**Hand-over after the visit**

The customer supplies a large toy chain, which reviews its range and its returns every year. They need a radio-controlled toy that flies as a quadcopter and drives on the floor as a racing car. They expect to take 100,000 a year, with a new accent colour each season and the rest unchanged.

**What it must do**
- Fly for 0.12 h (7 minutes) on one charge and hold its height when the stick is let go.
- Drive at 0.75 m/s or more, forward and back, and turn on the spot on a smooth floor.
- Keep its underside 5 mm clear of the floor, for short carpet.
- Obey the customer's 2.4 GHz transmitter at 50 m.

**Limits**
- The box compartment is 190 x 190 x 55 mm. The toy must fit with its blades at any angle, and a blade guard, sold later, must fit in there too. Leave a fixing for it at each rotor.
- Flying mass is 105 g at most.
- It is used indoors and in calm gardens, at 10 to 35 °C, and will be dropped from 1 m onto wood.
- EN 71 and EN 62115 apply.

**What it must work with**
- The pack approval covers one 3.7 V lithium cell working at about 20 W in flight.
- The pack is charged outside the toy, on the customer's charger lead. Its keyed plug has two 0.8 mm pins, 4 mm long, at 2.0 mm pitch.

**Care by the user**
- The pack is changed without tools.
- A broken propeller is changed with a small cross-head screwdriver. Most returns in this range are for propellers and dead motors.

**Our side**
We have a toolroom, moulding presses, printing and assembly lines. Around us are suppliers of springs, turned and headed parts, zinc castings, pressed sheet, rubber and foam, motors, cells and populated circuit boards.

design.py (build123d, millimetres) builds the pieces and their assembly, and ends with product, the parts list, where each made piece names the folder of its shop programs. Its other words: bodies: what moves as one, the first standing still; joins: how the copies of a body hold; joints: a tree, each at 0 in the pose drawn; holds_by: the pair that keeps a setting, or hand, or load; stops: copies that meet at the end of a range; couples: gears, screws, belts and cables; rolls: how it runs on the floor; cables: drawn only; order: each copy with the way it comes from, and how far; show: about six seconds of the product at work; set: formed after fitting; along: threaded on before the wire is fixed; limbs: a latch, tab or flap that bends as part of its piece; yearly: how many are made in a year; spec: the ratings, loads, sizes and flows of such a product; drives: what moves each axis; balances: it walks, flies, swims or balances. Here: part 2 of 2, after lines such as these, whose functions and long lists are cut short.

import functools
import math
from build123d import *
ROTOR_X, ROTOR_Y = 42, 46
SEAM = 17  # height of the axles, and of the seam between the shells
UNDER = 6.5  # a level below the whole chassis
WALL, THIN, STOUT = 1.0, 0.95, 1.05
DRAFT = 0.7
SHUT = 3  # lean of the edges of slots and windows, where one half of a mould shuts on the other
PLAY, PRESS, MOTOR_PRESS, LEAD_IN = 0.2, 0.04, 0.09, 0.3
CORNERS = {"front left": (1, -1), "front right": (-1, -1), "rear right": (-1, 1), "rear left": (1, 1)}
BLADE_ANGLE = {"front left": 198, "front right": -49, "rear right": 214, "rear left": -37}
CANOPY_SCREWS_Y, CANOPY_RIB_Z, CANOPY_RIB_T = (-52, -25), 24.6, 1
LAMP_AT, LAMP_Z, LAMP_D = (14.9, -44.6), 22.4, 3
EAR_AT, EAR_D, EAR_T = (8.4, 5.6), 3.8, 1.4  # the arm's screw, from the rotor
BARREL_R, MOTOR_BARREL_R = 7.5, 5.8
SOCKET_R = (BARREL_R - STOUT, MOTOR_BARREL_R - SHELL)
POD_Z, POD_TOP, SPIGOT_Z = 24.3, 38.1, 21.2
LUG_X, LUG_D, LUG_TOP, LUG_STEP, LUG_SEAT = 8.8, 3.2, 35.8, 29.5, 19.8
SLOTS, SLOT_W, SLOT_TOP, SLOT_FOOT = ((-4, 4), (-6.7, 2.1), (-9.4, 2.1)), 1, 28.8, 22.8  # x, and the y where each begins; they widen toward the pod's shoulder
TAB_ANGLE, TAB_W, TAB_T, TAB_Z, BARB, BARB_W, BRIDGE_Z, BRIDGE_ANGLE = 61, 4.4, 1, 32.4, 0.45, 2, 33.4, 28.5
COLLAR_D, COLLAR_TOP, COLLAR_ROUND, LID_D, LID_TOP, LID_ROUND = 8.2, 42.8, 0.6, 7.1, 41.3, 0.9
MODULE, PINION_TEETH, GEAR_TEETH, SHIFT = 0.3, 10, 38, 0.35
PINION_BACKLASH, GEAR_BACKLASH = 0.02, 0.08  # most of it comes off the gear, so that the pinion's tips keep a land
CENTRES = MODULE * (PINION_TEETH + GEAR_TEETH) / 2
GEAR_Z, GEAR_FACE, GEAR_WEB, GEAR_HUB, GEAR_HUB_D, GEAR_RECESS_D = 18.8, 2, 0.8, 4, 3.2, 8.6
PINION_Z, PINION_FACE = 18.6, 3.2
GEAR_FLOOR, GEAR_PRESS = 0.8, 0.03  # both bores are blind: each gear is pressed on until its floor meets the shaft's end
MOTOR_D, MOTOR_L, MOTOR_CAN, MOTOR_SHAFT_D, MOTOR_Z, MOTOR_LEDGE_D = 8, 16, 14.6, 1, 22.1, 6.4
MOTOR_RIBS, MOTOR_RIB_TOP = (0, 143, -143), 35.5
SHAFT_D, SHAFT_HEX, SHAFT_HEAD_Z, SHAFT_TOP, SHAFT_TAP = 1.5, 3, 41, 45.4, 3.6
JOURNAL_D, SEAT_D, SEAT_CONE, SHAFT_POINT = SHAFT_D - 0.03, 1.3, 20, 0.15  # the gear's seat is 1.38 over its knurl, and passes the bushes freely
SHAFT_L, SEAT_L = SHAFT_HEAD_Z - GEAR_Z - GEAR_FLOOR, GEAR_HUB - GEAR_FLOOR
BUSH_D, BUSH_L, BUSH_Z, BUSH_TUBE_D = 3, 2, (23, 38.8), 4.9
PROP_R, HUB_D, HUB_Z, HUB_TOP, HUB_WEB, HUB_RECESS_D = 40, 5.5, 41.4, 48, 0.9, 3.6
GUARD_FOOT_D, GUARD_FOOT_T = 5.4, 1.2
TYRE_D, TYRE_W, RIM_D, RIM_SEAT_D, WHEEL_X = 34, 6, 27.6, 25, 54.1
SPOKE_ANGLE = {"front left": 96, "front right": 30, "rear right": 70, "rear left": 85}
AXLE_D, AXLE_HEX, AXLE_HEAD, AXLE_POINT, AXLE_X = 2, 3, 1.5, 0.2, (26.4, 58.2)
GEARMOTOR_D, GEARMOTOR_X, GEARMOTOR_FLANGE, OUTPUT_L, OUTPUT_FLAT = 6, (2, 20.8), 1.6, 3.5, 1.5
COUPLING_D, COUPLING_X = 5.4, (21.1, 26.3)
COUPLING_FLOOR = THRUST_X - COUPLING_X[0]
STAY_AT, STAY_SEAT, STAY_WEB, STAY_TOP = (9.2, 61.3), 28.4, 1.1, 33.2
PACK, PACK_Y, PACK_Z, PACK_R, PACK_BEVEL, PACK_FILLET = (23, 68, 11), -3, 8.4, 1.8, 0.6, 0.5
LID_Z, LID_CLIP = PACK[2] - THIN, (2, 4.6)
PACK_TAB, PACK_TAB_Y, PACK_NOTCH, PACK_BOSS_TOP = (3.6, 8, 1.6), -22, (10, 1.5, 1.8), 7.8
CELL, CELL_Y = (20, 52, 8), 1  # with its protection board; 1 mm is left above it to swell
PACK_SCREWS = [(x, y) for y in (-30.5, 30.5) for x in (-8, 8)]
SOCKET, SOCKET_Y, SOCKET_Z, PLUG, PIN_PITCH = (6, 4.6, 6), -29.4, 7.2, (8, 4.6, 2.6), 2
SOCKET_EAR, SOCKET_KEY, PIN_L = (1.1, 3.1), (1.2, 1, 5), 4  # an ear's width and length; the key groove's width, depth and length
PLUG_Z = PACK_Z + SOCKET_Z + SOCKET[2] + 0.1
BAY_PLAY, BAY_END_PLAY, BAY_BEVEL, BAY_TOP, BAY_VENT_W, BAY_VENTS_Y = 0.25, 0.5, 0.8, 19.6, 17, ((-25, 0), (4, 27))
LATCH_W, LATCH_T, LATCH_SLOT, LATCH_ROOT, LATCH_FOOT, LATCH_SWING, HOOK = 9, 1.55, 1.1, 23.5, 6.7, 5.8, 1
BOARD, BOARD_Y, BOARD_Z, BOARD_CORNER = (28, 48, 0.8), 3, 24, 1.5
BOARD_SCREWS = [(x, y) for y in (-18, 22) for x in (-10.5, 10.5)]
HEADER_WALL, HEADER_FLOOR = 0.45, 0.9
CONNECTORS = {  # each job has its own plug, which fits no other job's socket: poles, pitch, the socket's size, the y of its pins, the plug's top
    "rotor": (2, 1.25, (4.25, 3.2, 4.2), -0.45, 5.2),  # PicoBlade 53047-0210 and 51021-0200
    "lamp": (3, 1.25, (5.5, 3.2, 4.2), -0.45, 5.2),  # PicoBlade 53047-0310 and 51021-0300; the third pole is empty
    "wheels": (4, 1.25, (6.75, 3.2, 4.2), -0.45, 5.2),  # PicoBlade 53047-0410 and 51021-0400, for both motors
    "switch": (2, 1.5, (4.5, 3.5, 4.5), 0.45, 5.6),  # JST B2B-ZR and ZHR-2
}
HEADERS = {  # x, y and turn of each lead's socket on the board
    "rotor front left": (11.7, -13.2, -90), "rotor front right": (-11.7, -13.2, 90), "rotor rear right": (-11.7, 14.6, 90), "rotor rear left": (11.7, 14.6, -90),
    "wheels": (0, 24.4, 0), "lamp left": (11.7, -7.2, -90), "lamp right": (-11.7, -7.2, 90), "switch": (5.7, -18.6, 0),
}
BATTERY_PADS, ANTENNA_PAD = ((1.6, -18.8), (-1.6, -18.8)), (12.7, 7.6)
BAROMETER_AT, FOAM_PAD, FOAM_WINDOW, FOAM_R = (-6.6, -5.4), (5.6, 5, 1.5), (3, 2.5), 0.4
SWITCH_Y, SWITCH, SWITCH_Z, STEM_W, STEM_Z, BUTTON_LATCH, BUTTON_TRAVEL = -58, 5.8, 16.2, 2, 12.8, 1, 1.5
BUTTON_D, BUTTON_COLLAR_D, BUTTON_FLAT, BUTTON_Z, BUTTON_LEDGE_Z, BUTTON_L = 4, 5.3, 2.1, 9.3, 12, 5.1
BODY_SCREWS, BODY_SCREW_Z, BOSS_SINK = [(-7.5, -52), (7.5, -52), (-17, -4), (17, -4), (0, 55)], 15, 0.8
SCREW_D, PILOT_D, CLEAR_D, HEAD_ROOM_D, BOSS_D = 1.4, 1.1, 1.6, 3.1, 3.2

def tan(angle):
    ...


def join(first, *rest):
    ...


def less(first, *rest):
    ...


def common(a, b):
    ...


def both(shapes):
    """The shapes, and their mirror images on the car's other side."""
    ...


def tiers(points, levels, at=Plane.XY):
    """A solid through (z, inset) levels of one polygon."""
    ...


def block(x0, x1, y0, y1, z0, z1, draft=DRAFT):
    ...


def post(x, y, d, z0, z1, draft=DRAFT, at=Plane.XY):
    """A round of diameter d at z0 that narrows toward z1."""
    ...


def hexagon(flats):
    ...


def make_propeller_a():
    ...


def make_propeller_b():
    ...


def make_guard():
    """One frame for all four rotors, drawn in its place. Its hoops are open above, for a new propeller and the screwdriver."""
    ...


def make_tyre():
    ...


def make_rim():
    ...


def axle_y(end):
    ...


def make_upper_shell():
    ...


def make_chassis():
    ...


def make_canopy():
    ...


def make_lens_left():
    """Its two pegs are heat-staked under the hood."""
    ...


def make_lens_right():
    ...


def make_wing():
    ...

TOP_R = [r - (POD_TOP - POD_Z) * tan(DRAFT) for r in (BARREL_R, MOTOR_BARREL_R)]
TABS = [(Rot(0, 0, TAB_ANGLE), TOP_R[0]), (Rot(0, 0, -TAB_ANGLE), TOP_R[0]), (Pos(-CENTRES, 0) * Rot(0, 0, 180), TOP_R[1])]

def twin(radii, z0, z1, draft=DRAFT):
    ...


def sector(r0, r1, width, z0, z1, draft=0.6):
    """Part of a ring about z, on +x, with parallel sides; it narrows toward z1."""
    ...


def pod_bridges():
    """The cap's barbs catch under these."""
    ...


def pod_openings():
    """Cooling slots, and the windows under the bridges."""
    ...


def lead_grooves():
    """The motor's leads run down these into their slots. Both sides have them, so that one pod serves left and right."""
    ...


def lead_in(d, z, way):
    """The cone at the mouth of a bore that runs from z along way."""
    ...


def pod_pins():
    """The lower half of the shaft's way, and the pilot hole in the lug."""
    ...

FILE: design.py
def make_pod():
    floor, tube_top, spigots, grip = POD_Z + THIN, BUSH_Z[1] + BUSH_L, [2 * r - PLAY for r in SOCKET_R], MOTOR_D - MOTOR_PRESS
    with BuildPart() as pod:
        add(twin((BARREL_R, MOTOR_BARREL_R), POD_Z, POD_TOP))
        add(twin([r - THIN for r in TOP_R], POD_TOP, floor, 0.5), mode=Mode.SUBTRACT)
        add(lead_grooves(), mode=Mode.SUBTRACT)
        add(less(post(0, 0, spigots[0], POD_Z, SPIGOT_Z, 0.5), post(0, 0, spigots[0] - 2 * WALL, POD_Z, SPIGOT_Z, -0.5)))  # spigot
        add([post(-CENTRES, 0, spigots[1], POD_Z, SPIGOT_Z, 0.5), post(0, 0, BUSH_TUBE_D + 0.9, POD_Z, BUSH_Z[0]), post(0, 0, BUSH_TUBE_D, tube_top, POD_Z, -0.5)])
        add([post(LUG_X, 0, LUG_D + 0.7, POD_Z, LUG_STEP), post(LUG_X, 0, LUG_D, POD_Z, LUG_TOP, 0.5), block(BARREL_R - 0.7, LUG_X, -1.1, 1.1, POD_Z, LUG_TOP - 0.4)])
        add(pod_bridges())
        add([sector(r - TAB_T - 0.05, r + 1, TAB_W + PLAY, TAB_Z - PLAY, POD_TOP, -DRAFT).moved(at) for at, r in TABS], mode=Mode.SUBTRACT)
        with Locations((-CENTRES, 0)):  # three crush ribs without draft grip the can up to its top, and leave the air a way down beside it
            add([post(0, 0, MOTOR_D - PRESS, MOTOR_Z, floor, -0.55), post(0, 0, MOTOR_LEDGE_D, SPIGOT_Z, MOTOR_Z, 0)], mode=Mode.SUBTRACT)
            ribs = [block(MOTOR_D / 2 - 0.4, reach, -THIN / 2, THIN / 2, top, foot, -DRAFT) for reach, top, foot in ((MOTOR_BARREL_R - 0.6, MOTOR_RIB_TOP, POD_Z + 0.5), (MOTOR_D / 2 + 0.4, floor, MOTOR_Z))]
            add([rib.rotate(Axis.Z, angle) for rib in ribs for angle in MOTOR_RIBS])
            add(post(0, 0, grip, MOTOR_Z, MOTOR_RIB_TOP, 0), mode=Mode.SUBTRACT)
            add(post(0, 0, grip, MOTOR_RIB_TOP - 1, MOTOR_RIB_TOP, -22), mode=Mode.SUBTRACT)
        add([post(0, 0, BUSH_D - PRESS, BUSH_Z[1], tube_top, 0), lead_in(BUSH_D - PRESS, tube_top, -1), post(0, 0, SHAFT_D + 0.6, tube_top, sum(BUSH_Z) / 2 + 1, 0.5), post(LUG_X, 0, PILOT_D, LUG_TOP, LUG_TOP - 4.2, 0)], mode=Mode.SUBTRACT)
        add([*pod_pins(), *pod_openings()], mode=Mode.SUBTRACT)
    return pod.part


def cap_windows():
    r, z0, z1 = TOP_R[0], BRIDGE_Z - 0.05, POD_TOP + 2
    window = common(sector(r - 1.85, r, BARB_W, z0, z1, -SHUT), post(0, 0, 2 * (r - TAB_T + 0.04), z0, z1, -0.5))
    return [window.moved(at) for at, _ in TABS[:2]]


def cap_hollows():
    return [post(0, 0, COLLAR_D - 2, POD_TOP, COLLAR_TOP), less(post(-CENTRES, 0, LID_D - 2 * WALL, POD_TOP, LID_TOP - THIN, 3), post(-CENTRES, 0, 1.6, POD_TOP, LID_TOP, -DRAFT))]


def make_pod_cap():
    top, inner = POD_TOP + THIN, TOP_R[0] - TAB_T
    ring = Solid.revolve(Face(Plane.XZ * Wire.make_polygon([(inner - BARB, BRIDGE_Z - 0.05), (inner - BARB, BRIDGE_Z - 0.3), (inner + 0.1, TAB_Z), (inner + 0.5, TAB_Z), (inner + 0.5, BRIDGE_Z - 0.05)])), 360, Axis.Z)
    barb = common(ring, block(1, 10, -BARB_W / 2, BARB_W / 2, TAB_Z - 1, POD_TOP, 0))
    with BuildPart() as cap:
        add(twin(TOP_R, POD_TOP, top - 0.25, 0))
        add(twin(TOP_R, top - 0.25, top, 45))
        for x, d, high, radius in ((0, COLLAR_D, COLLAR_TOP, COLLAR_ROUND), (-CENTRES, LID_D, LID_TOP, LID_ROUND)):
            boss = post(x, 0, d, top - 0.5, high, 1)
            add(boss.fillet(radius, boss.edges().group_by(Axis.Z)[-1]))
        add(block(-CENTRES - 4.2, -CENTRES - 3, -1, 1, top - 0.5, LID_TOP - 0.8))
        add(cap_hollows(), mode=Mode.SUBTRACT)
        add([sector(r - TAB_T, r, TAB_W, POD_TOP, TAB_Z).moved(at) for at, r in TABS])
        add([barb.moved(at) for at, _ in TABS[:2]])
        add(cap_windows(), mode=Mode.SUBTRACT)  # a window over each barb
    return cap.part


# ---- Drives


def teeth(count, shift, backlash):
    """The outline of a 20 degree involute wheel, with a tooth on +x."""
    pitch = MODULE * count / 2
    base, tip, root = pitch * math.cos(math.radians(20)), pitch + MODULE * (1 + shift), pitch - MODULE * (1.4 - shift)
    involute = lambda r: math.tan(a := math.acos(min(base / r, 1))) - a
    half = lambda r: (MODULE * (math.pi / 2 + 2 * shift * tan(20)) - backlash) / (2 * pitch) + involute(pitch) - involute(r)
    at = lambda r, a: (r * math.cos(a), r * math.sin(a))
    start, step, edges = max(base, root), 2 * math.pi / count, []
    for a in (k * step for k in range(count)):
        edges += [Edge.make_three_point_arc(*(at(r, a + s * half(r)) for r in (start, (start + tip) / 2, tip))) for s in (-1, 1)]
        edges += [Edge.make_line(at(tip, a - half(tip)), at(tip, a + half(tip))), Edge.make_line(at(root, a + half(root)), at(root, a + step - half(root)))]
        edges += [Edge.make_line(at(root, a + s * half(root)), at(start, a + s * half(root))) for s in (-1, 1) if start > root]
    return Face(Wire(edges))


def blind_bore(d, top):
    """A gear's bore for a knurled shaft of diameter d, with its lead-in."""
    return [post(0, 0, d - GEAR_PRESS, GEAR_FLOOR, top, 0), lead_in(d - GEAR_PRESS, top, -1)]


def make_spur_gear():
    """Its hub is the thrust face: lift draws it against the lower bush. The chamfer leads its teeth into the pinion's."""
    with BuildPart() as gear:
        extrude(teeth(GEAR_TEETH, -SHIFT, GEAR_BACKLASH), GEAR_FACE, dir=(0, 0, 1))
        add(post(0, 0, MODULE * (GEAR_TEETH - 1), GEAR_FACE, 0, -60), mode=Mode.INTERSECT)
        with BuildSketch(Plane.XY.offset(GEAR_WEB)):
            Circle(GEAR_RECESS_D / 2)
        extrude(amount=GEAR_FACE, mode=Mode.SUBTRACT)
        add(post(0, 0, GEAR_HUB_D, GEAR_HUB, GEAR_WEB, -DRAFT))
        add(blind_bore(SEAT_D, GEAR_HUB), mode=Mode.SUBTRACT)
    return gear.part


def make_pinion():
    with BuildPart() as pinion:
        extrude(teeth(PINION_TEETH, SHIFT, PINION_BACKLASH), PINION_FACE, dir=(0, 0, 1))
        add(blind_bore(MOTOR_SHAFT_D, PINION_FACE), mode=Mode.SUBTRACT)
    return pinion.part


def shank(journal_d):
    """The rotor shaft's outline under its head, as (radius, z) from the tip: point, seat, cone, journal."""
    seat, step = SEAT_D / 2, SEAT_L - SHAFT_L
    return [(0, -SHAFT_L), (seat - SHAFT_POINT, -SHAFT_L), (seat, SHAFT_POINT - SHAFT_L), (seat, step), (journal_d / 2, step + (journal_d / 2 - seat) / tan(SEAT_CONE)), (journal_d / 2, 0)]


def make_rotor_shaft():
    """Its origin is under the head."""
    head = SHAFT_TOP - SHAFT_HEAD_Z
    with BuildPart() as shaft:
        with BuildSketch(Plane.XZ):
            Polygon(*shank(JOURNAL_D), (0, 0), align=None)
        revolve(axis=Axis.Z)
        with BuildSketch():
            RegularPolygon(SHAFT_HEX / 2, 6, major_radius=False)
        extrude(amount=head)
        with Locations((0, 0, head)):
            Hole(0.8, SHAFT_TAP - 1)  # M1.6
            Hole(0.625, SHAFT_TAP)
    return shaft.part


def make_axle():
    """Its origin is under the head."""
    with BuildPart() as axle:
        Cylinder(AXLE_D / 2, AXLE_X[1] - AXLE_X[0], align=(Align.CENTER, Align.CENTER, Align.MAX))
        chamfer(axle.edges().sort_by(Axis.Z)[0], AXLE_POINT)
        with BuildSketch():
            RegularPolygon(AXLE_HEX / 2, 6, major_radius=False)
        extrude(amount=AXLE_HEAD)
    return axle.part


def flatted(d, across, z0, z1):
    return common(post(0, 0, d, z0, z1, 0), block(-d, across - d / 2, -d, d, z0, z1, 0))


def make_coupling():
    """Takes the gear motor's flatted shaft at one end and the axle's hexagon at the other."""
    long = COUPLING_X[1] - COUPLING_X[0]
    with BuildPart() as coupling:
        add(post(0, 0, COUPLING_D, long, 0))
        add(flatted(AXLE_D - PRESS, OUTPUT_FLAT - PRESS, 0, long), mode=Mode.SUBTRACT)
        add(tiers(hexagon(AXLE_HEX + 0.15), [(COUPLING_FLOOR, 0), (long - LEAD_IN, 0), (long, -0.1)]), mode=Mode.SUBTRACT)
    return coupling.part


def make_button():
    """Its collar lies behind a ledge of the belly, so that it cannot drop out. A flat on the collar keeps the gate's vestige 0.7 off the bore."""
    shoulder, socket = BUTTON_LEDGE_Z + PLAY - BUTTON_Z, (STEM_W - PRESS) / 2
    with BuildPart() as button:
        add(post(0, 0, BUTTON_D, shoulder, 0))
        fillet(button.edges().sort_by(Axis.Z)[0], 0.6)
        add(post(0, 0, BUTTON_COLLAR_D, BUTTON_L, shoulder))
        add(block(-BUTTON_D, BUTTON_D, BUTTON_FLAT, BUTTON_D, BUTTON_L, shoulder, -DRAFT), mode=Mode.SUBTRACT)
        add(block(-socket, socket, -socket, socket, STEM_Z - BUTTON_Z, BUTTON_L, 0), mode=Mode.SUBTRACT)
    return button.part


# ---- Battery pack and board


def rounded(w, long, r, z0, z1, draft=DRAFT):
    """A rectangle with round corners that narrows toward z1."""
    by = abs(z1 - z0) * tan(draft)
    plain = [Wire.make_rect(w - 2 * k, long - 2 * k, Plane.XY.offset(z)) for z, k in ((z0, 0), (z1, by))]
    return Solid.make_loft([wire.fillet_2d(r - k, wire.vertices()) for wire, k in zip(plain, (0, by))], ruled=True)


def pack_notches(wall=0.0):
    """The notch for a latch's hook in each end of the pack."""
    w, deep, high = PACK_NOTCH
    notch = block(-w / 2 - wall, w / 2 + wall, PACK[1] / 2 - deep - wall, PACK[1] / 2 + 1, -1, high + wall)
    return [notch, notch.rotate(Axis.Z, 180)]


def pack_room():
    """The room in the case, rounded along its floor, less its screw bosses and the two ribs in whose notches the socket's ears lie."""
    w, long, high = PACK
    room = less(rounded(w - 2 * WALL, long - 2 * WALL, PACK_R - WALL, high, THIN, 0.5), *pack_notches(THIN))
    room = room.fillet(PACK_FILLET, room.edges().group_by(Axis.Z)[0])
    bosses = [post(x, y, BOSS_D - 0.2, PACK_BOSS_TOP, 0, -0.5) for x, y in PACK_SCREWS]
    bosses += [block(*sorted((x, math.copysign(w, x))), y - THIN / 2, y + THIN / 2, PACK_BOSS_TOP - 1, 0, -0.5) for x, y in PACK_SCREWS]
    x, rear = SOCKET[0] / 2 + PLAY, SOCKET_Y + SOCKET[1] / 2 + PLAY / 2
    rib = less(block(x, x + THIN, -long / 2, rear + WALL, SOCKET_Z + 1.5, 0, -0.5), block(0, w, rear - SOCKET_EAR[1] - PLAY, rear, SOCKET_Z, high, -DRAFT))
    return join(less(room, *bosses, *both([rib])), *(post(x, y, PILOT_D, PACK_BOSS_TOP, PACK_BOSS_TOP - 3.7, 0.5) for x, y in PACK_SCREWS))


def make_battery_case():
    w, long, high = PACK
    with BuildPart() as case:
        add(rounded(w, long, PACK_R, THIN, LID_Z, 0.5))
        add(rounded(w, long, PACK_R, THIN, PACK_BEVEL, 0))
        add(rounded(w, long, PACK_R, PACK_BEVEL, 0, 45))
        add(pack_room(), mode=Mode.SUBTRACT)
        with BuildSketch(Plane.XY.offset(LID_Z)):  # a tongue stands in each of the lid's side windows
            with GridLocations(w - WALL - 0.1, 0, 2, 1):
                Rectangle(WALL - 0.1, LID_CLIP[1] - 2 * PLAY)
        extrude(amount=high - LID_Z - PACK_BEVEL)
        with BuildSketch(Plane.XY):  # a pull tab on each side
            with Locations((0, PACK_TAB_Y)), GridLocations(w + PACK_TAB[0] - 0.9, 0, 2, 1):
                RectangleRounded(PACK_TAB[0] + 0.9, PACK_TAB[1], 0.5)
        extrude(amount=PACK_TAB[2])
        add(pack_notches(), mode=Mode.SUBTRACT)
    return case.part


def make_battery_lid():
    """Its origin is the case's. It holds the socket down by its ears, and its bevel leads the pack into the bay."""
    (w, long, high), guard = PACK, SOCKET_Y + SOCKET[1] / 2 + 0.3
    with BuildPart() as lid:
        with BuildSketch(Plane.XY.offset(LID_Z)):
            RectangleRounded(w - 0.1, long - 0.1, PACK_R)
        extrude(amount=high - LID_Z)
        chamfer(lid.edges().group_by(Axis.Z)[-1], PACK_BEVEL)
        with BuildSketch(Plane.XY.offset(LID_Z)):
            with Locations((0, SOCKET_Y)):
                Rectangle(SOCKET[0] + PLAY, SOCKET[1] + PLAY)
            with GridLocations(w - LID_CLIP[0], 0, 2, 1):
                Rectangle(*LID_CLIP)
        extrude(amount=high - LID_Z, mode=Mode.SUBTRACT)
        add([post(x, y, HEAD_ROOM_D + 1.6, LID_Z, PACK_BOSS_TOP) for x, y in PACK_SCREWS])
        add(block(-2.8, 2.8, guard, guard + 1.15, LID_Z, SOCKET_Z - 1.5, 0.5))  # keeps the cell off the socket
        with Locations(*((x, y, high) for x, y in PACK_SCREWS)):
            CounterBoreHole(CLEAR_D / 2, HEAD_ROOM_D / 2 - 0.1, high - PACK_BOSS_TOP - THIN)
    return lid.part


def make_board():
    with BuildPart() as board:
        with BuildSketch():
            with Locations((0, BOARD_Y)):
                RectangleRounded(*BOARD[:2], BOARD_CORNER)
            with Locations(*BOARD_SCREWS):
                Circle(CLEAR_D / 2, mode=Mode.SUBTRACT)
        extrude(amount=BOARD[2])
    return board.part


def make_barometer_pad():
    with BuildPart() as pad:
        with BuildSketch():
            RectangleRounded(*FOAM_PAD[:2], FOAM_R)
        extrude(amount=FOAM_PAD[2])
    return pad.part


def make_barometer_rim():
    """Lies round the sensor, and carries the pad."""
    with BuildPart() as rim:
        with BuildSketch():
            RectangleRounded(*FOAM_PAD[:2], FOAM_R)
            RectangleRounded(*FOAM_WINDOW, FOAM_R, mode=Mode.SUBTRACT)
        extrude(amount=FOAM_PAD[2])
    return rim.part


# ---- Bought parts


def make_rotor_motor():
    """An 816 coreless motor; the shaft points down from z = 0."""
    with BuildPart() as motor:
        add(post(0, 0, MOTOR_D, 0, MOTOR_CAN, 0))
        fillet(motor.edges().sort_by(Axis.Z)[-1], 0.6)
        add(post(0, 0, 5, MOTOR_CAN, MOTOR_L, 0))
        add(post(0, 0, MOTOR_SHAFT_D + 0.04, 0, MOTOR_CAN - 2, 0), mode=Mode.SUBTRACT)
    return motor.part


def make_motor_shaft():
    with BuildPart() as shaft:
        add(post(0, 0, MOTOR_SHAFT_D, PINION_Z + GEAR_FLOOR - MOTOR_Z, MOTOR_CAN - 2.1, 0))
    return shaft.part


def make_gear_motor():
    """A 6 mm planetary gear motor; the shaft points up from z = 0."""
    half = GEARMOTOR_D / 2
    with BuildPart() as motor:
        add([post(0, 0, GEARMOTOR_D, GEARMOTOR_X[0] - GEARMOTOR_X[1], 0, 0), block(-half, half, -half, half, -GEARMOTOR_FLANGE, 0, 0)])
        add(post(0, 0, AXLE_D + 0.05, 0, -4, 0), mode=Mode.SUBTRACT)
    return motor.part


def make_gear_motor_shaft():
    with BuildPart() as shaft:
        add([post(0, 0, AXLE_D, -3.9, 0.2, 0), flatted(AXLE_D, OUTPUT_FLAT, 0.2, OUTPUT_L)])
    return shaft.part


def make_bush():
    with BuildPart() as bush:
        with BuildSketch():
            Circle(BUSH_D / 2)
            Circle(SHAFT_D / 2, mode=Mode.SUBTRACT)
        extrude(amount=BUSH_L)
    return bush.part


def pan_screw(d, long, head_d, head, point):
    with BuildPart() as screw:
        with BuildSketch(Plane.XZ):
            with BuildLine():
                Polyline((0, head), (0, -long), (point[0] / 2, -long), (d / 2, point[1] - long), (d / 2, 0), (head_d / 2, 0), (head_d / 2, head / 2))
                ThreePointArc((head_d / 2, head / 2), (0.43 * head_d, 0.83 * head), (0.32 * head_d, head))
                Line((0.32 * head_d, head), (0, head))
            make_face()
        revolve(axis=Axis.Z)
        with BuildSketch(Plane.XY.offset(head)):
            Rectangle(0.55 * head_d, 0.13 * head_d)
            Rectangle(0.13 * head_d, 0.55 * head_d)
        extrude(amount=-0.6 * head, mode=Mode.SUBTRACT)
    return screw.part


def make_tapping_screw(long):
    return pan_screw(SCREW_D, long, 2.7, 1.16, (0.3, 1.12))


def make_propeller_screw():
    return pan_screw(1.6, 3, 3.2, 1.3, (1.2, 0.2))


def make_lamp():
    with BuildPart() as lamp:
        add(post(0, 0, LAMP_D, 0, 5.3, 0))
        fillet(lamp.edges().sort_by(Axis.Z)[-1], 1.4)
        add([post(0, 0, 3.8, 0, 1, 0), *(block(-0.25, 0.25, y - 0.25, y + 0.25, -2, 0, 0) for y in (-1.27, 1.27))])
    return lamp.part


def make_cell():
    with BuildPart() as cell:
        Box(*CELL, align=(Align.CENTER, Align.CENTER, Align.MIN))
        fillet(cell.edges().filter_by(Axis.Y), 1.5)
    return cell.part


def make_socket():
    """The groove in its front takes the key of the car's plug or the charger's. Its ears lie toward the rear, so it seats one way only."""
    (w, long, high), (key_w, key_deep, key_long) = SOCKET, SOCKET_KEY
    with BuildPart() as socket:
        Box(*SOCKET, align=(Align.CENTER, Align.CENTER, Align.MIN))
        with Locations((0, long / 2, 0)):
            Box(w + 2 * SOCKET_EAR[0], SOCKET_EAR[1], LID_Z - SOCKET_Z - 0.05, align=(Align.CENTER, Align.MAX, Align.MIN))
        with Locations((0, -long / 2, high)):
            Box(key_w, key_deep, key_long, align=(Align.CENTER, Align.MIN, Align.MAX), mode=Mode.SUBTRACT)
        with Locations((0, 0, high)), GridLocations(PIN_PITCH, 0, 2, 1):
            CounterSinkHole(0.4, 0.75, PIN_L + 0.5, 60)
    return socket.part


def make_plug():
    """Its key is longer than its pins, and its lead shroud lies in a gap of its seat, so that neither goes in reversed."""
    half, front = (SOCKET_KEY[0] - PLAY) / 2, PLAY / 2 - PLUG[1] / 2
    with BuildPart() as plug:
        Box(*PLUG, align=(Align.CENTER, Align.CENTER, Align.MIN))
        add([post(s * PIN_PITCH / 2, 0, 0.8, 0, -PIN_L, 0) for s in (-1, 1)])
        add([block(-half, half, front, front + SOCKET_KEY[1] - 2 * PLAY, 0, -PIN_L - 0.5, 0), block(-2.9, 2.9, 0, PLUG[1] / 2 + 1, 0.6, PLUG[2], 0)])
    return plug.part


def lead_plug_body(size, grow):
    """The part of a lead's plug that enters the socket, with its key."""
    x, y = (side / 2 - HEADER_WALL + grow for side in size[:2])
    return [block(-x, x, -y, y, HEADER_FLOOR, size[2], 0), block(-0.6 - grow, 0.6 + grow, 0, size[1] / 2, HEADER_FLOOR + 1, size[2], 0)]


def make_lead_socket(job):
    size = CONNECTORS[job][2]
    with BuildPart() as socket:
        Box(*size, align=(Align.CENTER, Align.CENTER, Align.MIN))
        add(lead_plug_body(size, 0), mode=Mode.SUBTRACT)
    return socket.part


def make_lead_plug(job):
    """Its origin is its socket's."""
    _, _, size, _, top = CONNECTORS[job]
    with BuildPart() as plug:
        with Locations((0, 0, size[2])):
            Box(*size[:2], top - size[2], align=(Align.CENTER, Align.CENTER, Align.MIN))
        add(lead_plug_body(size, PRESS / 4))
    return plug.part


def make_switch():
    with BuildPart() as switch:
        Box(SWITCH, SWITCH, SWITCH, align=(Align.CENTER, Align.CENTER, Align.MIN))
        add([block(-1.05, 1.05, -1.05, 1.05, 0, 1, 0), block(-1.65, 1.65, -1.65, 1.65, 1, 2 + BUTTON_TRAVEL, 0)], mode=Mode.SUBTRACT)
    return switch.part


def make_switch_stem():
    with BuildPart() as stem:
        add([block(-STEM_W / 2, STEM_W / 2, -STEM_W / 2, STEM_W / 2, STEM_Z - SWITCH_Z, 1, 0), block(-1.6, 1.6, -1.6, 1.6, 1, 2, 0)])
    return stem.part


# ---- Places

HANDS = {"A": ("front left", "rear right"), "B": ("front right", "rear left")}  # A turns clockwise seen from above
REAR = ("rear right", "rear left")
PACK_AT = Pos(0, PACK_Y, PACK_Z)


def rotor_at(corner, z=0):
    x, y = CORNERS[corner]
    return (x * ROTOR_X, y * ROTOR_Y, z)


def motor_at(corner, z=0):
    x, y = CORNERS[corner]
    return (x * (ROTOR_X - CENTRES), y * ROTOR_Y, z)


def pod_place(corner):
    return Pos(rotor_at(corner)) * Rot(0, 0, 90 - 90 * CORNERS[corner][0])


def spun(corner, z):
    return Pos(rotor_at(corner, z)) * Rot(0, 0, BLADE_ANGLE[corner])


def axle_at(corner, x):
    return (CORNERS[corner][0] * x, axle_y(CORNERS[corner][1]), SEAM)


def on_axle(corner, x, way=1):
    """A place on a wheel's axis whose z points outward, or with way -1 inward."""
    return Pos(axle_at(corner, x)) * Rot(0, 90 * way * CORNERS[corner][0], 0)


def header_place(name):
    x, y, turn = HEADERS[name]
    return Pos(x, y, BOARD_Z + BOARD[2]) * Rot(0, 0, turn)


def job_of(name):
    return name.split()[0]


def header_places(job):
    return [header_place(name) for name in HEADERS if job_of(name) == job]


def header_pin(name, k):
    """Where pole k of a socket stands on the board; pole 0 is plus."""
    poles, pitch, _, y, _ = CONNECTORS[job_of(name)]
    return tuple((header_place(name) * Pos((k - (poles - 1) / 2) * pitch, y)).position)[:2]


def upward(x, y, z):
    return Pos(x, y, z) * Rot(180, 0, 0)


if __name__ == "__main__":
    pod, cap, gear, pinion, shaft, axle, coupling = make_pod(), make_pod_cap(), make_spur_gear(), make_pinion(), make_rotor_shaft(), make_axle(), make_coupling()
    prop_a, prop_b, rim, tyre, bush, lamp = make_propeller_a(), make_propeller_b(), make_rim(), make_tyre(), make_bush(), make_lamp()
    sockets, plugs = ({job: make(job) for job in CONNECTORS} for make in (make_lead_socket, make_lead_plug))
    motor, motor_shaft, gear_motor, output = make_rotor_motor(), make_motor_shaft(), make_gear_motor(), make_gear_motor_shaft()
    screw4, screw5, screw6, screw8, prop_screw = *(make_tapping_screw(n) for n in (4, 5, 6, 8)), make_propeller_screw()
    assembly = Compound(children=[
        Location() * make_chassis(),  # Chassis-1
        Location() * make_upper_shell(),  # Upper shell-1
        Location() * make_canopy(),  # Canopy-1
        Location() * make_lens_left(),  # Left lens-1
        Location() * make_lens_right(),  # Right lens-1
        Location() * make_wing(),  # Wing-1
        Location() * make_guard(),  # Blade guard-1
        *[pod_place(c) * pod for c in CORNERS],  # Pod
        *[pod_place(c) * cap for c in CORNERS],  # Pod cap
        *[Pos(rotor_at(c, z)) * bush for z in BUSH_Z for c in CORNERS],  # Bush
        *[Pos(motor_at(c, MOTOR_Z)) * motor for c in CORNERS],  # Rotor motor
        *[Pos(motor_at(c, MOTOR_Z)) * motor_shaft for c in CORNERS],  # Motor shaft
        *[Pos(motor_at(c, PINION_Z)) * Rot(0, 0, 180 / PINION_TEETH) * pinion for c in CORNERS],  # Pinion
        *[Pos(rotor_at(c, GEAR_Z)) * gear for c in CORNERS],  # Spur gear
        *[spun(c, SHAFT_HEAD_Z) * shaft for c in CORNERS],  # Rotor shaft
        *[spun(c, 0) * prop_a for c in HANDS["A"]],  # Propeller A
        *[spun(c, 0) * prop_b for c in HANDS["B"]],  # Propeller B
        *[spun(c, SHAFT_TOP + HUB_WEB) * prop_screw for c in CORNERS],  # Propeller screw
        *[on_axle(c, WHEEL_X) * Rot(0, 0, SPOKE_ANGLE[c]) * rim for c in CORNERS],  # Rim
        *[on_axle(c, WHEEL_X) * tyre for c in CORNERS],  # Tyre
        *[on_axle(c, AXLE_X[0], -1) * axle for c in CORNERS],  # Axle
        *[on_axle(c, GEARMOTOR_X[1]) * gear_motor for c in REAR],  # Wheel motor
        *[on_axle(c, GEARMOTOR_X[1]) * output for c in REAR],  # Wheel motor shaft
        *[on_axle(c, COUPLING_X[0]) * coupling for c in REAR],  # Coupling
        Pos(0, 0, BOARD_Z) * make_board(),  # Control board-1
        *[at * sockets["rotor"] for at in header_places("rotor")],  # Lead socket
        *[at * plugs["rotor"] for at in header_places("rotor")],  # Lead plug
        *[at * sockets["lamp"] for at in header_places("lamp")],  # Three-pole lead socket
        *[at * plugs["lamp"] for at in header_places("lamp")],  # Three-pole lead plug
        header_place("wheels") * sockets["wheels"],  # Four-pole lead socket-1
        header_place("wheels") * plugs["wheels"],  # Four-pole lead plug-1
        header_place("switch") * sockets["switch"],  # ZH lead socket-1
        header_place("switch") * plugs["switch"],  # ZH lead plug-1
        Pos(*BAROMETER_AT, BOARD_Z + BOARD[2]) * make_barometer_rim(),  # Barometer rim-1
        Pos(*BAROMETER_AT, BOARD_Z + BOARD[2] + FOAM_PAD[2]) * make_barometer_pad(),  # Barometer pad-1
        *[Pos(s * LAMP_AT[0], LAMP_AT[1], LAMP_Z) * lamp for s in (1, -1)],  # Lamp
        Pos(0, SWITCH_Y, SWITCH_Z) * make_switch(),  # Power switch-1
        Pos(0, SWITCH_Y, SWITCH_Z) * make_switch_stem(),  # Switch stem-1
        Pos(0, SWITCH_Y, BUTTON_Z) * make_button(),  # Power button-1
        Pos(0, PACK_Y + SOCKET_Y, PLUG_Z) * make_plug(),  # Battery plug-1
        PACK_AT * make_battery_case(),  # Battery case-1
        PACK_AT * make_battery_lid(),  # Battery lid-1
        PACK_AT * Pos(0, CELL_Y, THIN) * make_cell(),  # Cell-1
        PACK_AT * Pos(0, SOCKET_Y, SOCKET_Z) * make_socket(),  # Battery socket-1
        *[PACK_AT * Pos(x, y, PACK_BOSS_TOP + THIN) * screw4 for x, y in PACK_SCREWS],  # Pack screw
        *[Pos(x, y, BOARD_Z + BOARD[2]) * screw4 for x, y in BOARD_SCREWS],  # Board screw
        *[upward(x, y, BODY_SCREW_Z) * screw5 for x, y in BODY_SCREWS],  # Body screw
        *[upward(x * (ROTOR_X + EAR_AT[0]), y * ROTOR_Y + EAR_AT[1], SEAM - EAR_T) * screw5 for x, y in CORNERS.values()],  # Arm screw
        *[upward(x * (ROTOR_X + LUG_X), y * ROTOR_Y, LUG_SEAT) * screw8 for x, y in CORNERS.values()],  # Pod screw
        *[upward(0, y, CANOPY_RIB_Z) * screw6 for y in CANOPY_SCREWS_Y],  # Canopy screw
        *[Pos(s * STAY_AT[0], STAY_AT[1], STAY_SEAT + STAY_WEB) * screw5 for s in (1, -1)],  # Wing screw
        *[Pos(x * (ROTOR_X + LUG_X), y * ROTOR_Y, LUG_TOP + GUARD_FOOT_T) * screw5 for x, y in CORNERS.values()],  # Guard screw
    ])

# ---- The product

UP, DOWN = [0, 0, 1], [0, 0, -1]
NUMBER = {corner: k + 1 for k, corner in enumerate(CORNERS)}
PROP = {corner: f"Propeller {hand}-{k + 1}" for hand, corners in HANDS.items() for k, corner in enumerate(corners)}
RATIO = GEAR_TEETH / PINION_TEETH
BLACK, MOTOR_816 = "#26262a plastic", "coreless DC motor 816, 8 x 16 mm, 3.7 V 2 A, 17,500 rpm/V, 0.46 ohm, 1 mm knurled shaft, with leads"
GEAR_MOTOR, PUSH_SWITCH = "planetary gear motor 6 mm, 64:1, 3.7 V 0.2 A, 2 mm flatted shaft", "self-locking push switch 5.8 x 5.8, 30 V 0.1 A"


def copies(name, count):
    return [f"{name}-{k + 1}" for k in range(count)]


LEAD_NAMES = {"rotor": "Lead", "lamp": "Three-pole lead", "wheels": "Four-pole lead", "switch": "ZH lead"}
LEAD_SOCKETS, LEAD_PLUGS = ([copy for job, name in LEAD_NAMES.items() for copy in copies(f"{name} {half}", len(header_places(job)))] for half in ("socket", "plug"))


def put(names, way, travel):
    return {"put": [names] if isinstance(names, str) else names, "from": way, "travel": travel}


def pod_steps(corner):
    n = NUMBER[corner]
    return [{"group": f"motor {n}", "steps": [{"put": [f"Rotor motor-{n}", f"Motor shaft-{n}"]}, put(f"Pinion-{n}", DOWN, 6)]},
            {"group": f"pod {n}", "steps": [{"put": [f"Pod-{n}"]}, put(f"Bush-{n}", DOWN, 6), put(f"Bush-{n + 4}", UP, 6), put(f"@motor {n}", UP, 26), put(f"Rotor shaft-{n}", UP, 26),
                                            put(f"Spur gear-{n}", DOWN, 6), put(f"Pod cap-{n}", UP, 16)]}]


def wheel_steps(corner):
    """Each axle is pressed into its wheel on the bench, until it meets the floor of the bore; no press force reaches the shells or the gearbox."""
    n, out = NUMBER[corner], CORNERS[corner][0]
    steps = [{"group": f"wheel {n}", "steps": [{"put": [f"Rim-{n}"]}, put(f"Tyre-{n}", [-out, 0, 0], 10), put(f"Axle-{n}", [-out, 0, 0], 10)]}]
    if corner in REAR:
        steps += [{"group": f"drive {n}", "steps": [{"put": [f"Wheel motor-{n - 2}", f"Wheel motor shaft-{n - 2}"]}, put(f"Coupling-{n - 2}", [out, 0, 0], 8), put(f"@wheel {n}", [out, 0, 0], 6)]}]
    return steps


def latch_limb(name, end):
    """A latch's finger bends about its root, away from the pack."""
    tip, root, back = (PACK_Y + end * (PACK[1] / 2 + by) for by in (-HOOK - 0.05, BAY_PLAY + LATCH_T / 2, BAY_PLAY + LATCH_T + 0.4))
    box = [[-LATCH_W / 2 - 0.05, min(tip, back), UNDER], [LATCH_W / 2 + 0.05, max(tip, back), LATCH_ROOT - 0.1]]
    return {"name": name, "of": "Chassis-1", "box": box, "at": [0, root, LATCH_ROOT], "axis": [end, 0, 0], "range": [0, LATCH_SWING]}


def wire(colour, stops, d=0.5):
    """A wire through (point, direction) stops."""
    return {"d": d, "finish": f"{colour} plastic", "through": [["frame", [round(v, 2) for v in point], [round(v, 2) for v in way]] for point, way in stops]}


def on_side(side, stops):
    return [((side * x, y, z), (side * u, v, w)) for (x, y, z), (u, v, w) in stops]


def into_plug(name, k, start):
    """The arch of a wire over the board from the point start, and down into pole k of its plug."""
    (x, y), top = header_pin(name, k), BOARD_Z + BOARD[2] + CONNECTORS[job_of(name)][4]
    way = Vector(x - start[0], y - start[1]).normalized()
    return [((x - 1.9 * way.X, y - 1.9 * way.Y, top + 1.9), (way.X, way.Y, 0)), ((x, y, top), (0, 0, -1))]


def lead(name, k, colour, stops, d=0.5):
    return wire(colour, stops + into_plug(name, k, stops[-1][0]), d)


def rotor_leads(corner):
    (side, end), out, r = CORNERS[corner], [], MOTOR_D / 2 + 0.31
    for k, colour in enumerate(("red", "blue") if corner in HANDS["A"] else ("white", "black")):
        u = (SLOTS[1 + k][0] + CENTRES) / r
        v = math.sqrt(1 - u * u)
        x, y, low = ROTOR_X - CENTRES + r * u, end * ROTOR_Y + r * v, SPIGOT_Z - 2.4 + 0.5 * k
        stops = [((x - 1.8 * u, y - 1.8 * v, MOTOR_Z + MOTOR_L - 0.4), (u, v, 0)), ((x, y, MOTOR_Z + MOTOR_CAN - 0.8), (0, 0, -1)), ((x, y, low + 1.9), (0, 0, -1)), ((x - 1.9, y, low), (-1, 0, 0))]
        pin_y = header_pin("rotor " + corner, k)[1]
        behind = pin_y - HEADERS["rotor " + corner][1]
        if end < 0:
            stops += [((22, y + 2, low), (-1, 0.6, 0)), ((15.4 - 0.7 * k, -31, 21), (-0.3, 1, 0.1)), ((15.1 - 0.7 * k, pin_y - 4, 22.6 - behind), (0, 1, 0.2)), ((15, pin_y, 30), (0, 0, 1))]
        else:
            stops += [((24, y + 0.8, low + 0.4), (-1, 0, 0.1)), ((14, y + 0.6, 20.6), (-1, -0.1, 0.2)), ((9.6 + 0.7 * k, 44, 22), (0, -1, 0)), ((9.6 + 0.7 * k, 33, 23 + k), (0, -1, 0.3)), ((9.8 + 1.4 * behind, 23, 29.2 + k), (0, -1, 0.5))]
        out.append(lead("rotor " + corner, k, colour, on_side(side, stops), 0.6))
    return out


def wheel_leads(corner):
    side, y, out = CORNERS[corner][0], axle_y(1), []
    for k, (colour, z) in enumerate((("red", SEAM + 1), ("black", SEAM - 1))):
        pole = 2 * REAR.index(corner) + k
        stops = [((GEARMOTOR_X[0], y - 1.5, z), (-1, 0, 0)), ((0.45, y - 3.3, z), (0, -1, 0)), ((1 + 0.7 * k, 36.5, 23 - k), (0.1, -0.6, 1)), ((abs(header_pin("wheels", pole)[0]), 31, 29.6 - 0.8 * k), (0.1, -1, 0.7))]
        out.append(lead("wheels", pole, colour, on_side(side, stops)))
    return out


def lamp_leads(side):
    (x, y), name, out = LAMP_AT, "lamp left" if side > 0 else "lamp right", []
    for k, colour in enumerate(("red", "black")):
        stops = [((x, y + 1.27 - 2.54 * k, LAMP_Z - 2), (0, 0, -1)), ((x + 2 * k, y + 3.1 - 2.9 * k, LAMP_Z - 3.8 - 1.4 * k), (0.3 * k, 1, -0.2 * k)), ((16.4 + 0.7 * k, -32, 18.2), (0, 1, 0)),
                 ((15.1 + 0.6 * k, -14, 20), (-0.1, 1, 0.2)), ((14.7 + 0.6 * k, header_pin(name, k)[1], 27), (0, 0, 1))]
        out.append(lead(name, k, colour, on_side(side, stops), 0.4))
    return out

def supply_leads():
    plug_y, cell_y, out = PACK_Y + SOCKET_Y, PACK_Y + CELL_Y - CELL[1] / 2, []
    for s, colour, pad in zip((1, -1), ("red", "black"), BATTERY_PADS):
        out.append(wire(colour, [((pad[0], plug_y + PLUG[1] / 2 + 1, BOARD_Z - 0.9), (0, 1, 0)), ((pad[0], -24.5, BOARD_Z - 1.9), (0, 1, -0.2)), ((*pad, BOARD_Z), (0, 0.5, 1))], 1.2))
        out.append(wire(colour, [((s * 0.8, cell_y, PACK_Z + 2.8), (0, -1, 0)), ((s * 0.8, plug_y - 0.6, PACK_Z + SOCKET_Z), (0, 0, 1))], 1.2))
    for k in range(2):
        out.append(lead("switch", k, "yellow", [((2, SWITCH_Y + 2 - 4 * k, SWITCH_Z + SWITCH), (0, 0, 1)), ((3 + 0.7 * k, SWITCH_Y + 3.6 - 4 * k, 23.7), (0.5, 1, 0)), ((3.6 + 0.7 * k, -49, 23), (0.2, 1, -0.1)),
                                                ((7.4 + 0.7 * k, -41, 22), (0.2, 1, 0)), ((6.4 + 0.7 * k, -26, 22.2), (-0.2, 1, 0.1)), ((5.1 + 1.2 * k, -22.9, 26), (0, 0, 1)), ((5.1 + 1.2 * k, -22.9, 30), (0, 0, 1))]))
    x, y = ANTENNA_PAD
    return [*out, wire("white", [((x, y, BOARD_Z + BOARD[2]), (0, 0, 1)), ((x - 2, y - 0.5, 33), (-0.6, -0.1, 1)), ((1, y - 3, 37.6), (-1, -0.3, 0)), ((-10, y - 7, 35), (-1, -0.3, -0.6))])]


product = {
    "name": "Land-air quadcopter toy car",
    "yearly": 100000,
    "pieces": {
        "Chassis": {"folder": "chassis", "material": "PP", "finish": BLACK},
        "Upper shell": {"folder": "upper_shell", "material": "PP", "finish": BLACK},
        "Canopy": {"folder": "canopy", "material": "ABS", "finish": "#b81e1e plastic"},
        "Left lens": {"folder": "lens_left", "material": "PS", "finish": "#2f6fc0 plastic", "set": True},
        "Right lens": {"folder": "lens_right", "material": "PS", "finish": "#2f6fc0 plastic", "set": True},
        "Wing": {"folder": "wing", "material": "ABS", "finish": BLACK},
        "Blade guard": {"folder": "guard", "material": "PP", "finish": BLACK},
        "Pod": {"folder": "pod", "material": "PC-ABS", "finish": BLACK},  # it grips the motor's hot can
        "Pod cap": {"folder": "pod_cap", "material": "ABS", "finish": BLACK},
        "Pinion": {"folder": "pinion", "material": "PA6", "finish": "white plastic"},
        "Spur gear": {"folder": "spur_gear", "material": "acetal (POM)", "finish": "white plastic"},
        "Rotor shaft": {"folder": "rotor_shaft", "material": "bolt steel 23MnB4", "finish": "nickel",
                        "threads": [{"male": False, "d": 1.6, "pitch": 0.35, "from": [0, 0, SHAFT_TOP - SHAFT_HEAD_Z], "to": [0, 0, SHAFT_TOP - SHAFT_HEAD_Z - SHAFT_TAP + 1]}]},
        "Propeller A": {"folder": "propeller_a", "material": "PP", "finish": "#333336 plastic"},
        "Propeller B": {"folder": "propeller_b", "material": "PP", "finish": "#333336 plastic"},
        "Rim": {"folder": "rim", "material": "ABS", "finish": "#38383c plastic"},
        "Tyre": {"folder": "tyre", "material": "foam", "finish": "#3a3937 rubber"},
        "Axle": {"folder": "axle", "material": "bolt steel 23MnB4", "finish": "nickel"},
        "Coupling": {"folder": "coupling", "material": "acetal (POM)", "finish": "white plastic"},
        "Power button": {"folder": "button", "material": "ABS", "finish": BLACK},
        "Battery case": {"folder": "battery_case", "material": "ABS", "finish": BLACK},
        "Battery lid": {"folder": "battery_lid", "material": "ABS", "finish": BLACK},
        "Control board": {"folder": "board", "material": "FR4", "finish": "green plastic"},
        "Barometer rim": {"folder": "barometer_rim", "material": "foam", "finish": "black rubber"},
        "Barometer pad": {"folder": "barometer_pad", "material": "foam", "finish": "black rubber"},
        "Rotor motor": {"bought": MOTOR_816, "finish": "nickel", "material": "steel", "grams": 3.3},  # two of each sense, told apart by their leads
        "Motor shaft": {"bought": MOTOR_816, "finish": "steel", "material": "steel", "grams": 0.1},
        "Wheel motor": {"bought": GEAR_MOTOR, "finish": "nickel", "material": "steel", "grams": 1.3},
        "Wheel motor shaft": {"bought": GEAR_MOTOR, "finish": "black plastic", "material": "acetal (POM)", "grams": 0.1},
        "Bush": {"bought": "oil-filled sintered bronze bush 1.5 x 3 x 2", "finish": "bronze", "material": "sintered bronze", "grams": 0.07},
        "Lead socket": {"bought": "keyed 2-pole board header, 1.25 mm pitch, upright, 2 A (PicoBlade 53047-0210)", "finish": "white plastic", "material": "PA6", "grams": 0.05},
        "Lead plug": {"bought": "keyed 2-pole crimp plug, 1.25 mm pitch, 2 A on 28 AWG (PicoBlade 51021-0200)", "finish": "white plastic", "material": "PA6", "grams": 0.05},
        "Three-pole lead socket": {"bought": "keyed 3-pole board header, 1.25 mm pitch, upright, 1 A (PicoBlade 53047-0310)", "finish": "white plastic", "material": "PA6", "grams": 0.07},
        "Three-pole lead plug": {"bought": "keyed 3-pole crimp plug, 1.25 mm pitch, 0.8 A on 32 AWG (PicoBlade 51021-0300)", "finish": "white plastic", "material": "PA6", "grams": 0.06},
        "Four-pole lead socket": {"bought": "keyed 4-pole board header, 1.25 mm pitch, upright, 1 A (PicoBlade 53047-0410)", "finish": "white plastic", "material": "PA6", "grams": 0.09},
        "Four-pole lead plug": {"bought": "keyed 4-pole crimp plug, 1.25 mm pitch, 0.8 A on 32 AWG (PicoBlade 51021-0400)", "finish": "white plastic", "material": "PA6", "grams": 0.08},
        "ZH lead socket": {"bought": "keyed 2-pole board header, 1.5 mm pitch, upright, 1 A (JST B2B-ZR)", "finish": "white plastic", "material": "PA6", "grams": 0.07},
        "ZH lead plug": {"bought": "keyed 2-pole crimp plug, 1.5 mm pitch, 1 A (JST ZHR-2)", "finish": "white plastic", "material": "PA6", "grams": 0.06},
        "Lamp": {"bought": "blue LED 3 mm, 3 V 10 mA, leads trimmed", "finish": "clear", "material": "acrylic", "grams": 0.1},
        "Power switch": {"bought": PUSH_SWITCH, "finish": "grey plastic", "material": "PA6", "grams": 0.2},
        "Switch stem": {"bought": PUSH_SWITCH, "finish": "white plastic", "material": "acetal (POM)", "grams": 0.05},
        "Cell": {"bought": "lithium polymer pouch cell 802050, 3.7 V 800 mAh 15C, with protection board against over-charge, deep discharge and short circuit", "finish": "aluminium", "material": "aluminium", "grams": 16},
        "Battery socket": {"bought": "keyed 2-pole battery socket with panel ears, 2.0 mm pitch, 9 A", "finish": "white plastic", "material": "PA6", "grams": 0.2},
        "Battery plug": {"bought": "keyed 2-pole battery plug, 2.0 mm pitch, 9 A", "finish": "white plastic", "material": "PA6", "grams": 0.2},
        "Propeller screw": {"bought": "ISO7045 M1.6x3"},
        **{name: {"bought": f"TAPPING 1.4x{long}"} for name, long in (("Pack screw", 4), ("Board screw", 4), ("Body screw", 5), ("Arm screw", 5), ("Pod screw", 8), ("Canopy screw", 6), ("Guard screw", 5))},
        "Wing screw": {"bought": "TAPPING 1.4x5", "finish": "blackened steel"},
    },
    "bodies": {
        "frame": ["Chassis-1"],
        **{f"rotor {c}": [f"Rotor shaft-{n}", f"Spur gear-{n}", PROP[c], f"Propeller screw-{n}"] for c, n in NUMBER.items()},
        **{f"armature {c}": [f"Motor shaft-{n}", f"Pinion-{n}"] for c, n in NUMBER.items()},
        **{f"wheel {c}": [f"Rim-{n}", f"Tyre-{n}", f"Axle-{n}", *[f"Coupling-{n - 2}", f"Wheel motor shaft-{n - 2}"] * (c in REAR)] for c, n in NUMBER.items()},
        "button": ["Switch stem-1", "Power button-1"],
    },
    # Bushes, motors, lamps, switch, plug and button are pushed in lightly, and each is also trapped between a shoulder and the next piece.
    "joins": [
        *(pair for n in NUMBER.values() for pair in (
            [f"Bush-{n}", f"Pod-{n}", "press"], [f"Bush-{n + 4}", f"Pod-{n}", "press"], [f"Rotor motor-{n}", f"Pod-{n}", "press"], [f"Pod cap-{n}", f"Pod-{n}", "snap"],
            [f"Pinion-{n}", f"Motor shaft-{n}", "press"], [f"Spur gear-{n}", f"Rotor shaft-{n}", "press"], [f"Rim-{n}", f"Axle-{n}", "press"], [f"Tyre-{n}", f"Rim-{n}", "glue"])),
        *([f"Propeller screw-{n}", f"Rotor shaft-{n}", "glue"] for n in NUMBER.values()),  # a locking patch on the thread, which a screwdriver undoes
        *([f"Coupling-{n}", f"Wheel motor shaft-{n}", "press"] for n in (1, 2)),
        *([f"{side} lens-1", "Upper shell-1", "stake"] for side in ("Left", "Right")), *([f"Lamp-{n}", "Upper shell-1", "press"] for n in (1, 2)),
        ["Power switch-1", "Chassis-1", "press"], ["Battery plug-1", "Chassis-1", "press"], ["Power button-1", "Switch stem-1", "press"],
        ["Barometer rim-1", "Control board-1", "glue"], ["Barometer pad-1", "Barometer rim-1", "glue"],
        ["Cell-1", "Battery case-1", "glue"],  # double-sided tape
        *([socket, "Control board-1", "solder"] for socket in LEAD_SOCKETS), *([plug, socket, "press"] for plug, socket in zip(LEAD_PLUGS, LEAD_SOCKETS)),
        # The pack goes straight in past both latches. With the front one pushed back, it swings out by its tabs about the rear hook.
        ["Battery case-1", "Chassis-1", "snap"],
    ],
    "joints": [
        *({"name": f"rotor {c}", "type": "hinge", "on": "frame", "moves": f"rotor {c}", "at": rotor_at(c, BUSH_Z[1]), "axis": UP} for c in CORNERS),
        *({"name": f"motor {c}", "type": "hinge", "on": "frame", "moves": f"armature {c}", "at": motor_at(c, MOTOR_Z), "axis": UP} for c in CORNERS),
        *({"name": f"wheel {c}", "type": "hinge", "on": "frame", "moves": f"wheel {c}", "at": axle_at(c, WHEEL_X), "axis": [1, 0, 0]} for c in CORNERS),
        {"name": "power", "type": "slide", "on": "frame", "moves": "button", "at": [0, SWITCH_Y, SWITCH_Z], "axis": UP, "range": [0, BUTTON_TRAVEL], "holds_by": ["Power switch-1", "Switch stem-1"]},
    ],
    "limbs": [latch_limb("front latch", -1), latch_limb("rear latch", 1)],
    "stops": [{"joint": "power", "at": at, "between": ["Switch stem-1", "Power switch-1"]} for at in (0, BUTTON_TRAVEL)],
    "couples": [{"follows": f"motor {c}", "drive": f"rotor {c}", "ratio": -RATIO, "between": [f"Pinion-{n}", f"Spur gear-{n}"]} for c, n in NUMBER.items()],
    "drives": [
        # Through 3.8:1 a motor gives its rotor 2.3 mN m on 1.4 A for a pack's length, and over 3.0 on 1.85 A. The car hovers at 10,700 rpm;
        # each motor then loses 1.6 W, and its can reaches about 80 C in the wash that enters by the cap and leaves by the slots.
        # Full throttle is about 12,800 rpm and 146 g on a fresh pack, and 119 g on a half-used one with hot motors.
        *({"joint": f"rotor {c}", "by": [f"Rotor motor-{n}", f"Motor shaft-{n}"], "rated": 0.0023, "peak": 0.003, "speed": 76800} for c, n in NUMBER.items()),
        # 490 rpm, or 0.87 m/s. The rear wheels steer it: the inner one is braked or reversed. For a tight turn the front rotors run at 8,200 rpm
        # and take 0.3 N of the front axle's 0.49 N. At friction 0.8 the front tyres then scrub with 14 mN m, against the 27 that the rated torque
        # gives and the 18 that the rear tyres can pass beside their side load, so it turns on the spot. With the rotors still it makes only wide arcs.
        *({"joint": f"wheel {c}", "by": [f"Wheel motor-{NUMBER[c] - 2}", f"Wheel motor shaft-{NUMBER[c] - 2}"], "rated": 0.004, "peak": 0.008, "speed": 2940} for c in REAR),
    ],
    "balances": True,
    "rolls": {"along": [0, -1, 0], "wheels": [[f"wheel {c}", f"Tyre-{n}"] for c, n in NUMBER.items()]},
    # Rails. VBAT: the cell, 3.0 to 4.2 V, 8.4 A at most, through the pack's keyed socket and plug and two 22 AWG leads to J1.
    #   The pack is charged outside the car, through the same socket.
    #   Each rotor motor (2 A): a low-side 5 A MOSFET with flyback diode, Q1 to Q4, and a 28 AWG pair plugged into J3 to J6.
    #     A 20 milliohm shunt under each MOSFET is read by an amplifier (U7 to U10; gain 20, 0.4 V an ampere), and the controller
    #     stops all rotors when one draws over 3 A for 0.3 s.
    #   Each wheel motor (0.2 A): two half bridges (Q6 to Q17), which drive, reverse and brake it, and a pair in the four-pole plug of J7.
    #   Each lamp (8 mA): a series resistor on the switched rail, and a pair in the three-pole plug of J8 or J9. The controller switches both
    #     through Q5, and blinks them for pairing, calibration, a blocked rotor and a low cell.
    # +3V0: the regulator U6, 40 mA, behind the power switch on the ZH socket J10; it feeds the controller U1, the 2.4 GHz radio U2 with its 31 mm wire
    #   antenna, the six-axis sensor U3, the barometer U4 and the amplifiers. The switch carries only this rail and the lamps, 60 mA;
    #   with it off, pull-downs hold the drive inputs low and every motor stops.
    # The leads are drawn as they lie in the shut body; those of the upper shell have a loop more, so that they are plugged in
    # from above while it lies beside the chassis
    "cables": [*(w for c in CORNERS for w in rotor_leads(c)), *(w for c in REAR for w in wheel_leads(c)), *lamp_leads(1), *lamp_leads(-1), *supply_leads()],
    "order": [
        *(step for c in CORNERS for step in pod_steps(c) + wheel_steps(c)),
        {"group": "top", "steps": [{"put": ["Upper shell-1"]}, put(["Left lens-1", "Right lens-1"], UP, 15), put("Canopy-1", UP, 20), put(copies("Canopy screw", 2), DOWN, 20), put(copies("Lamp", 2), DOWN, 15),
                                   *(put(f"@pod {n}", UP, 12) for n in NUMBER.values()), put(copies("Pod screw", 4), DOWN, 15)]},
        {"group": "pack", "steps": [{"put": ["Battery case-1"]}, put("Cell-1", UP, 15), put("Battery socket-1", UP, 10), put("Battery lid-1", UP, 10), put(copies("Pack screw", 4), UP, 10)]},
        {"group": "switch", "steps": [{"put": ["Power switch-1", "Switch stem-1"]}, put("Power button-1", DOWN, 8)]},
        {"group": "board", "steps": [{"put": ["Control board-1"]}, put(LEAD_SOCKETS, UP, 8), put("Barometer rim-1", UP, 10), put("Barometer pad-1", UP, 10)]},
        {"put": ["Chassis-1"]}, put("@switch", UP, 20),
        put(["@board", "Battery plug-1"], UP, 12), put(copies("Board screw", 4), UP, 10),  # the battery plug's leads are soldered to the board on the bench
        put("@wheel 1", UP, 15), put("@wheel 2", UP, 15), put("@drive 3", UP, 15), put("@drive 4", UP, 15), put(LEAD_PLUGS, UP, 8),
        put("@top", UP, 25), put(copies("Body screw", 5), DOWN, 20), put(copies("Arm screw", 4), DOWN, 20),
        put("Wing-1", UP, 15), put(copies("Wing screw", 2), UP, 12),
        put("Blade guard-1", UP, 15), put(copies("Guard screw", 4), UP, 12),  # before the propellers, since its spokes lie under the blades
        put(list(PROP.values()), UP, 10), put(copies("Propeller screw", 4), UP, 8), put("@pack", DOWN, 25),
    ],
    "show": [
        {"move": {"power": BUTTON_TRAVEL}, "seconds": 0.3}, {"light": True, "move": {"power": BUTTON_LATCH}, "seconds": 0.3},
        {"move": {"roll": 160}, "seconds": 1.5}, {"move": {"roll": 0}, "seconds": 1.5},
        {"move": {f"rotor {c}": (-1800 if c in HANDS["A"] else 1800) for c in CORNERS}, "seconds": 3, "steady": True},
    ],
    "spec": {"grams": 102, "volts": 3.7, "watts": 20, "run_hours": 0.12},
}
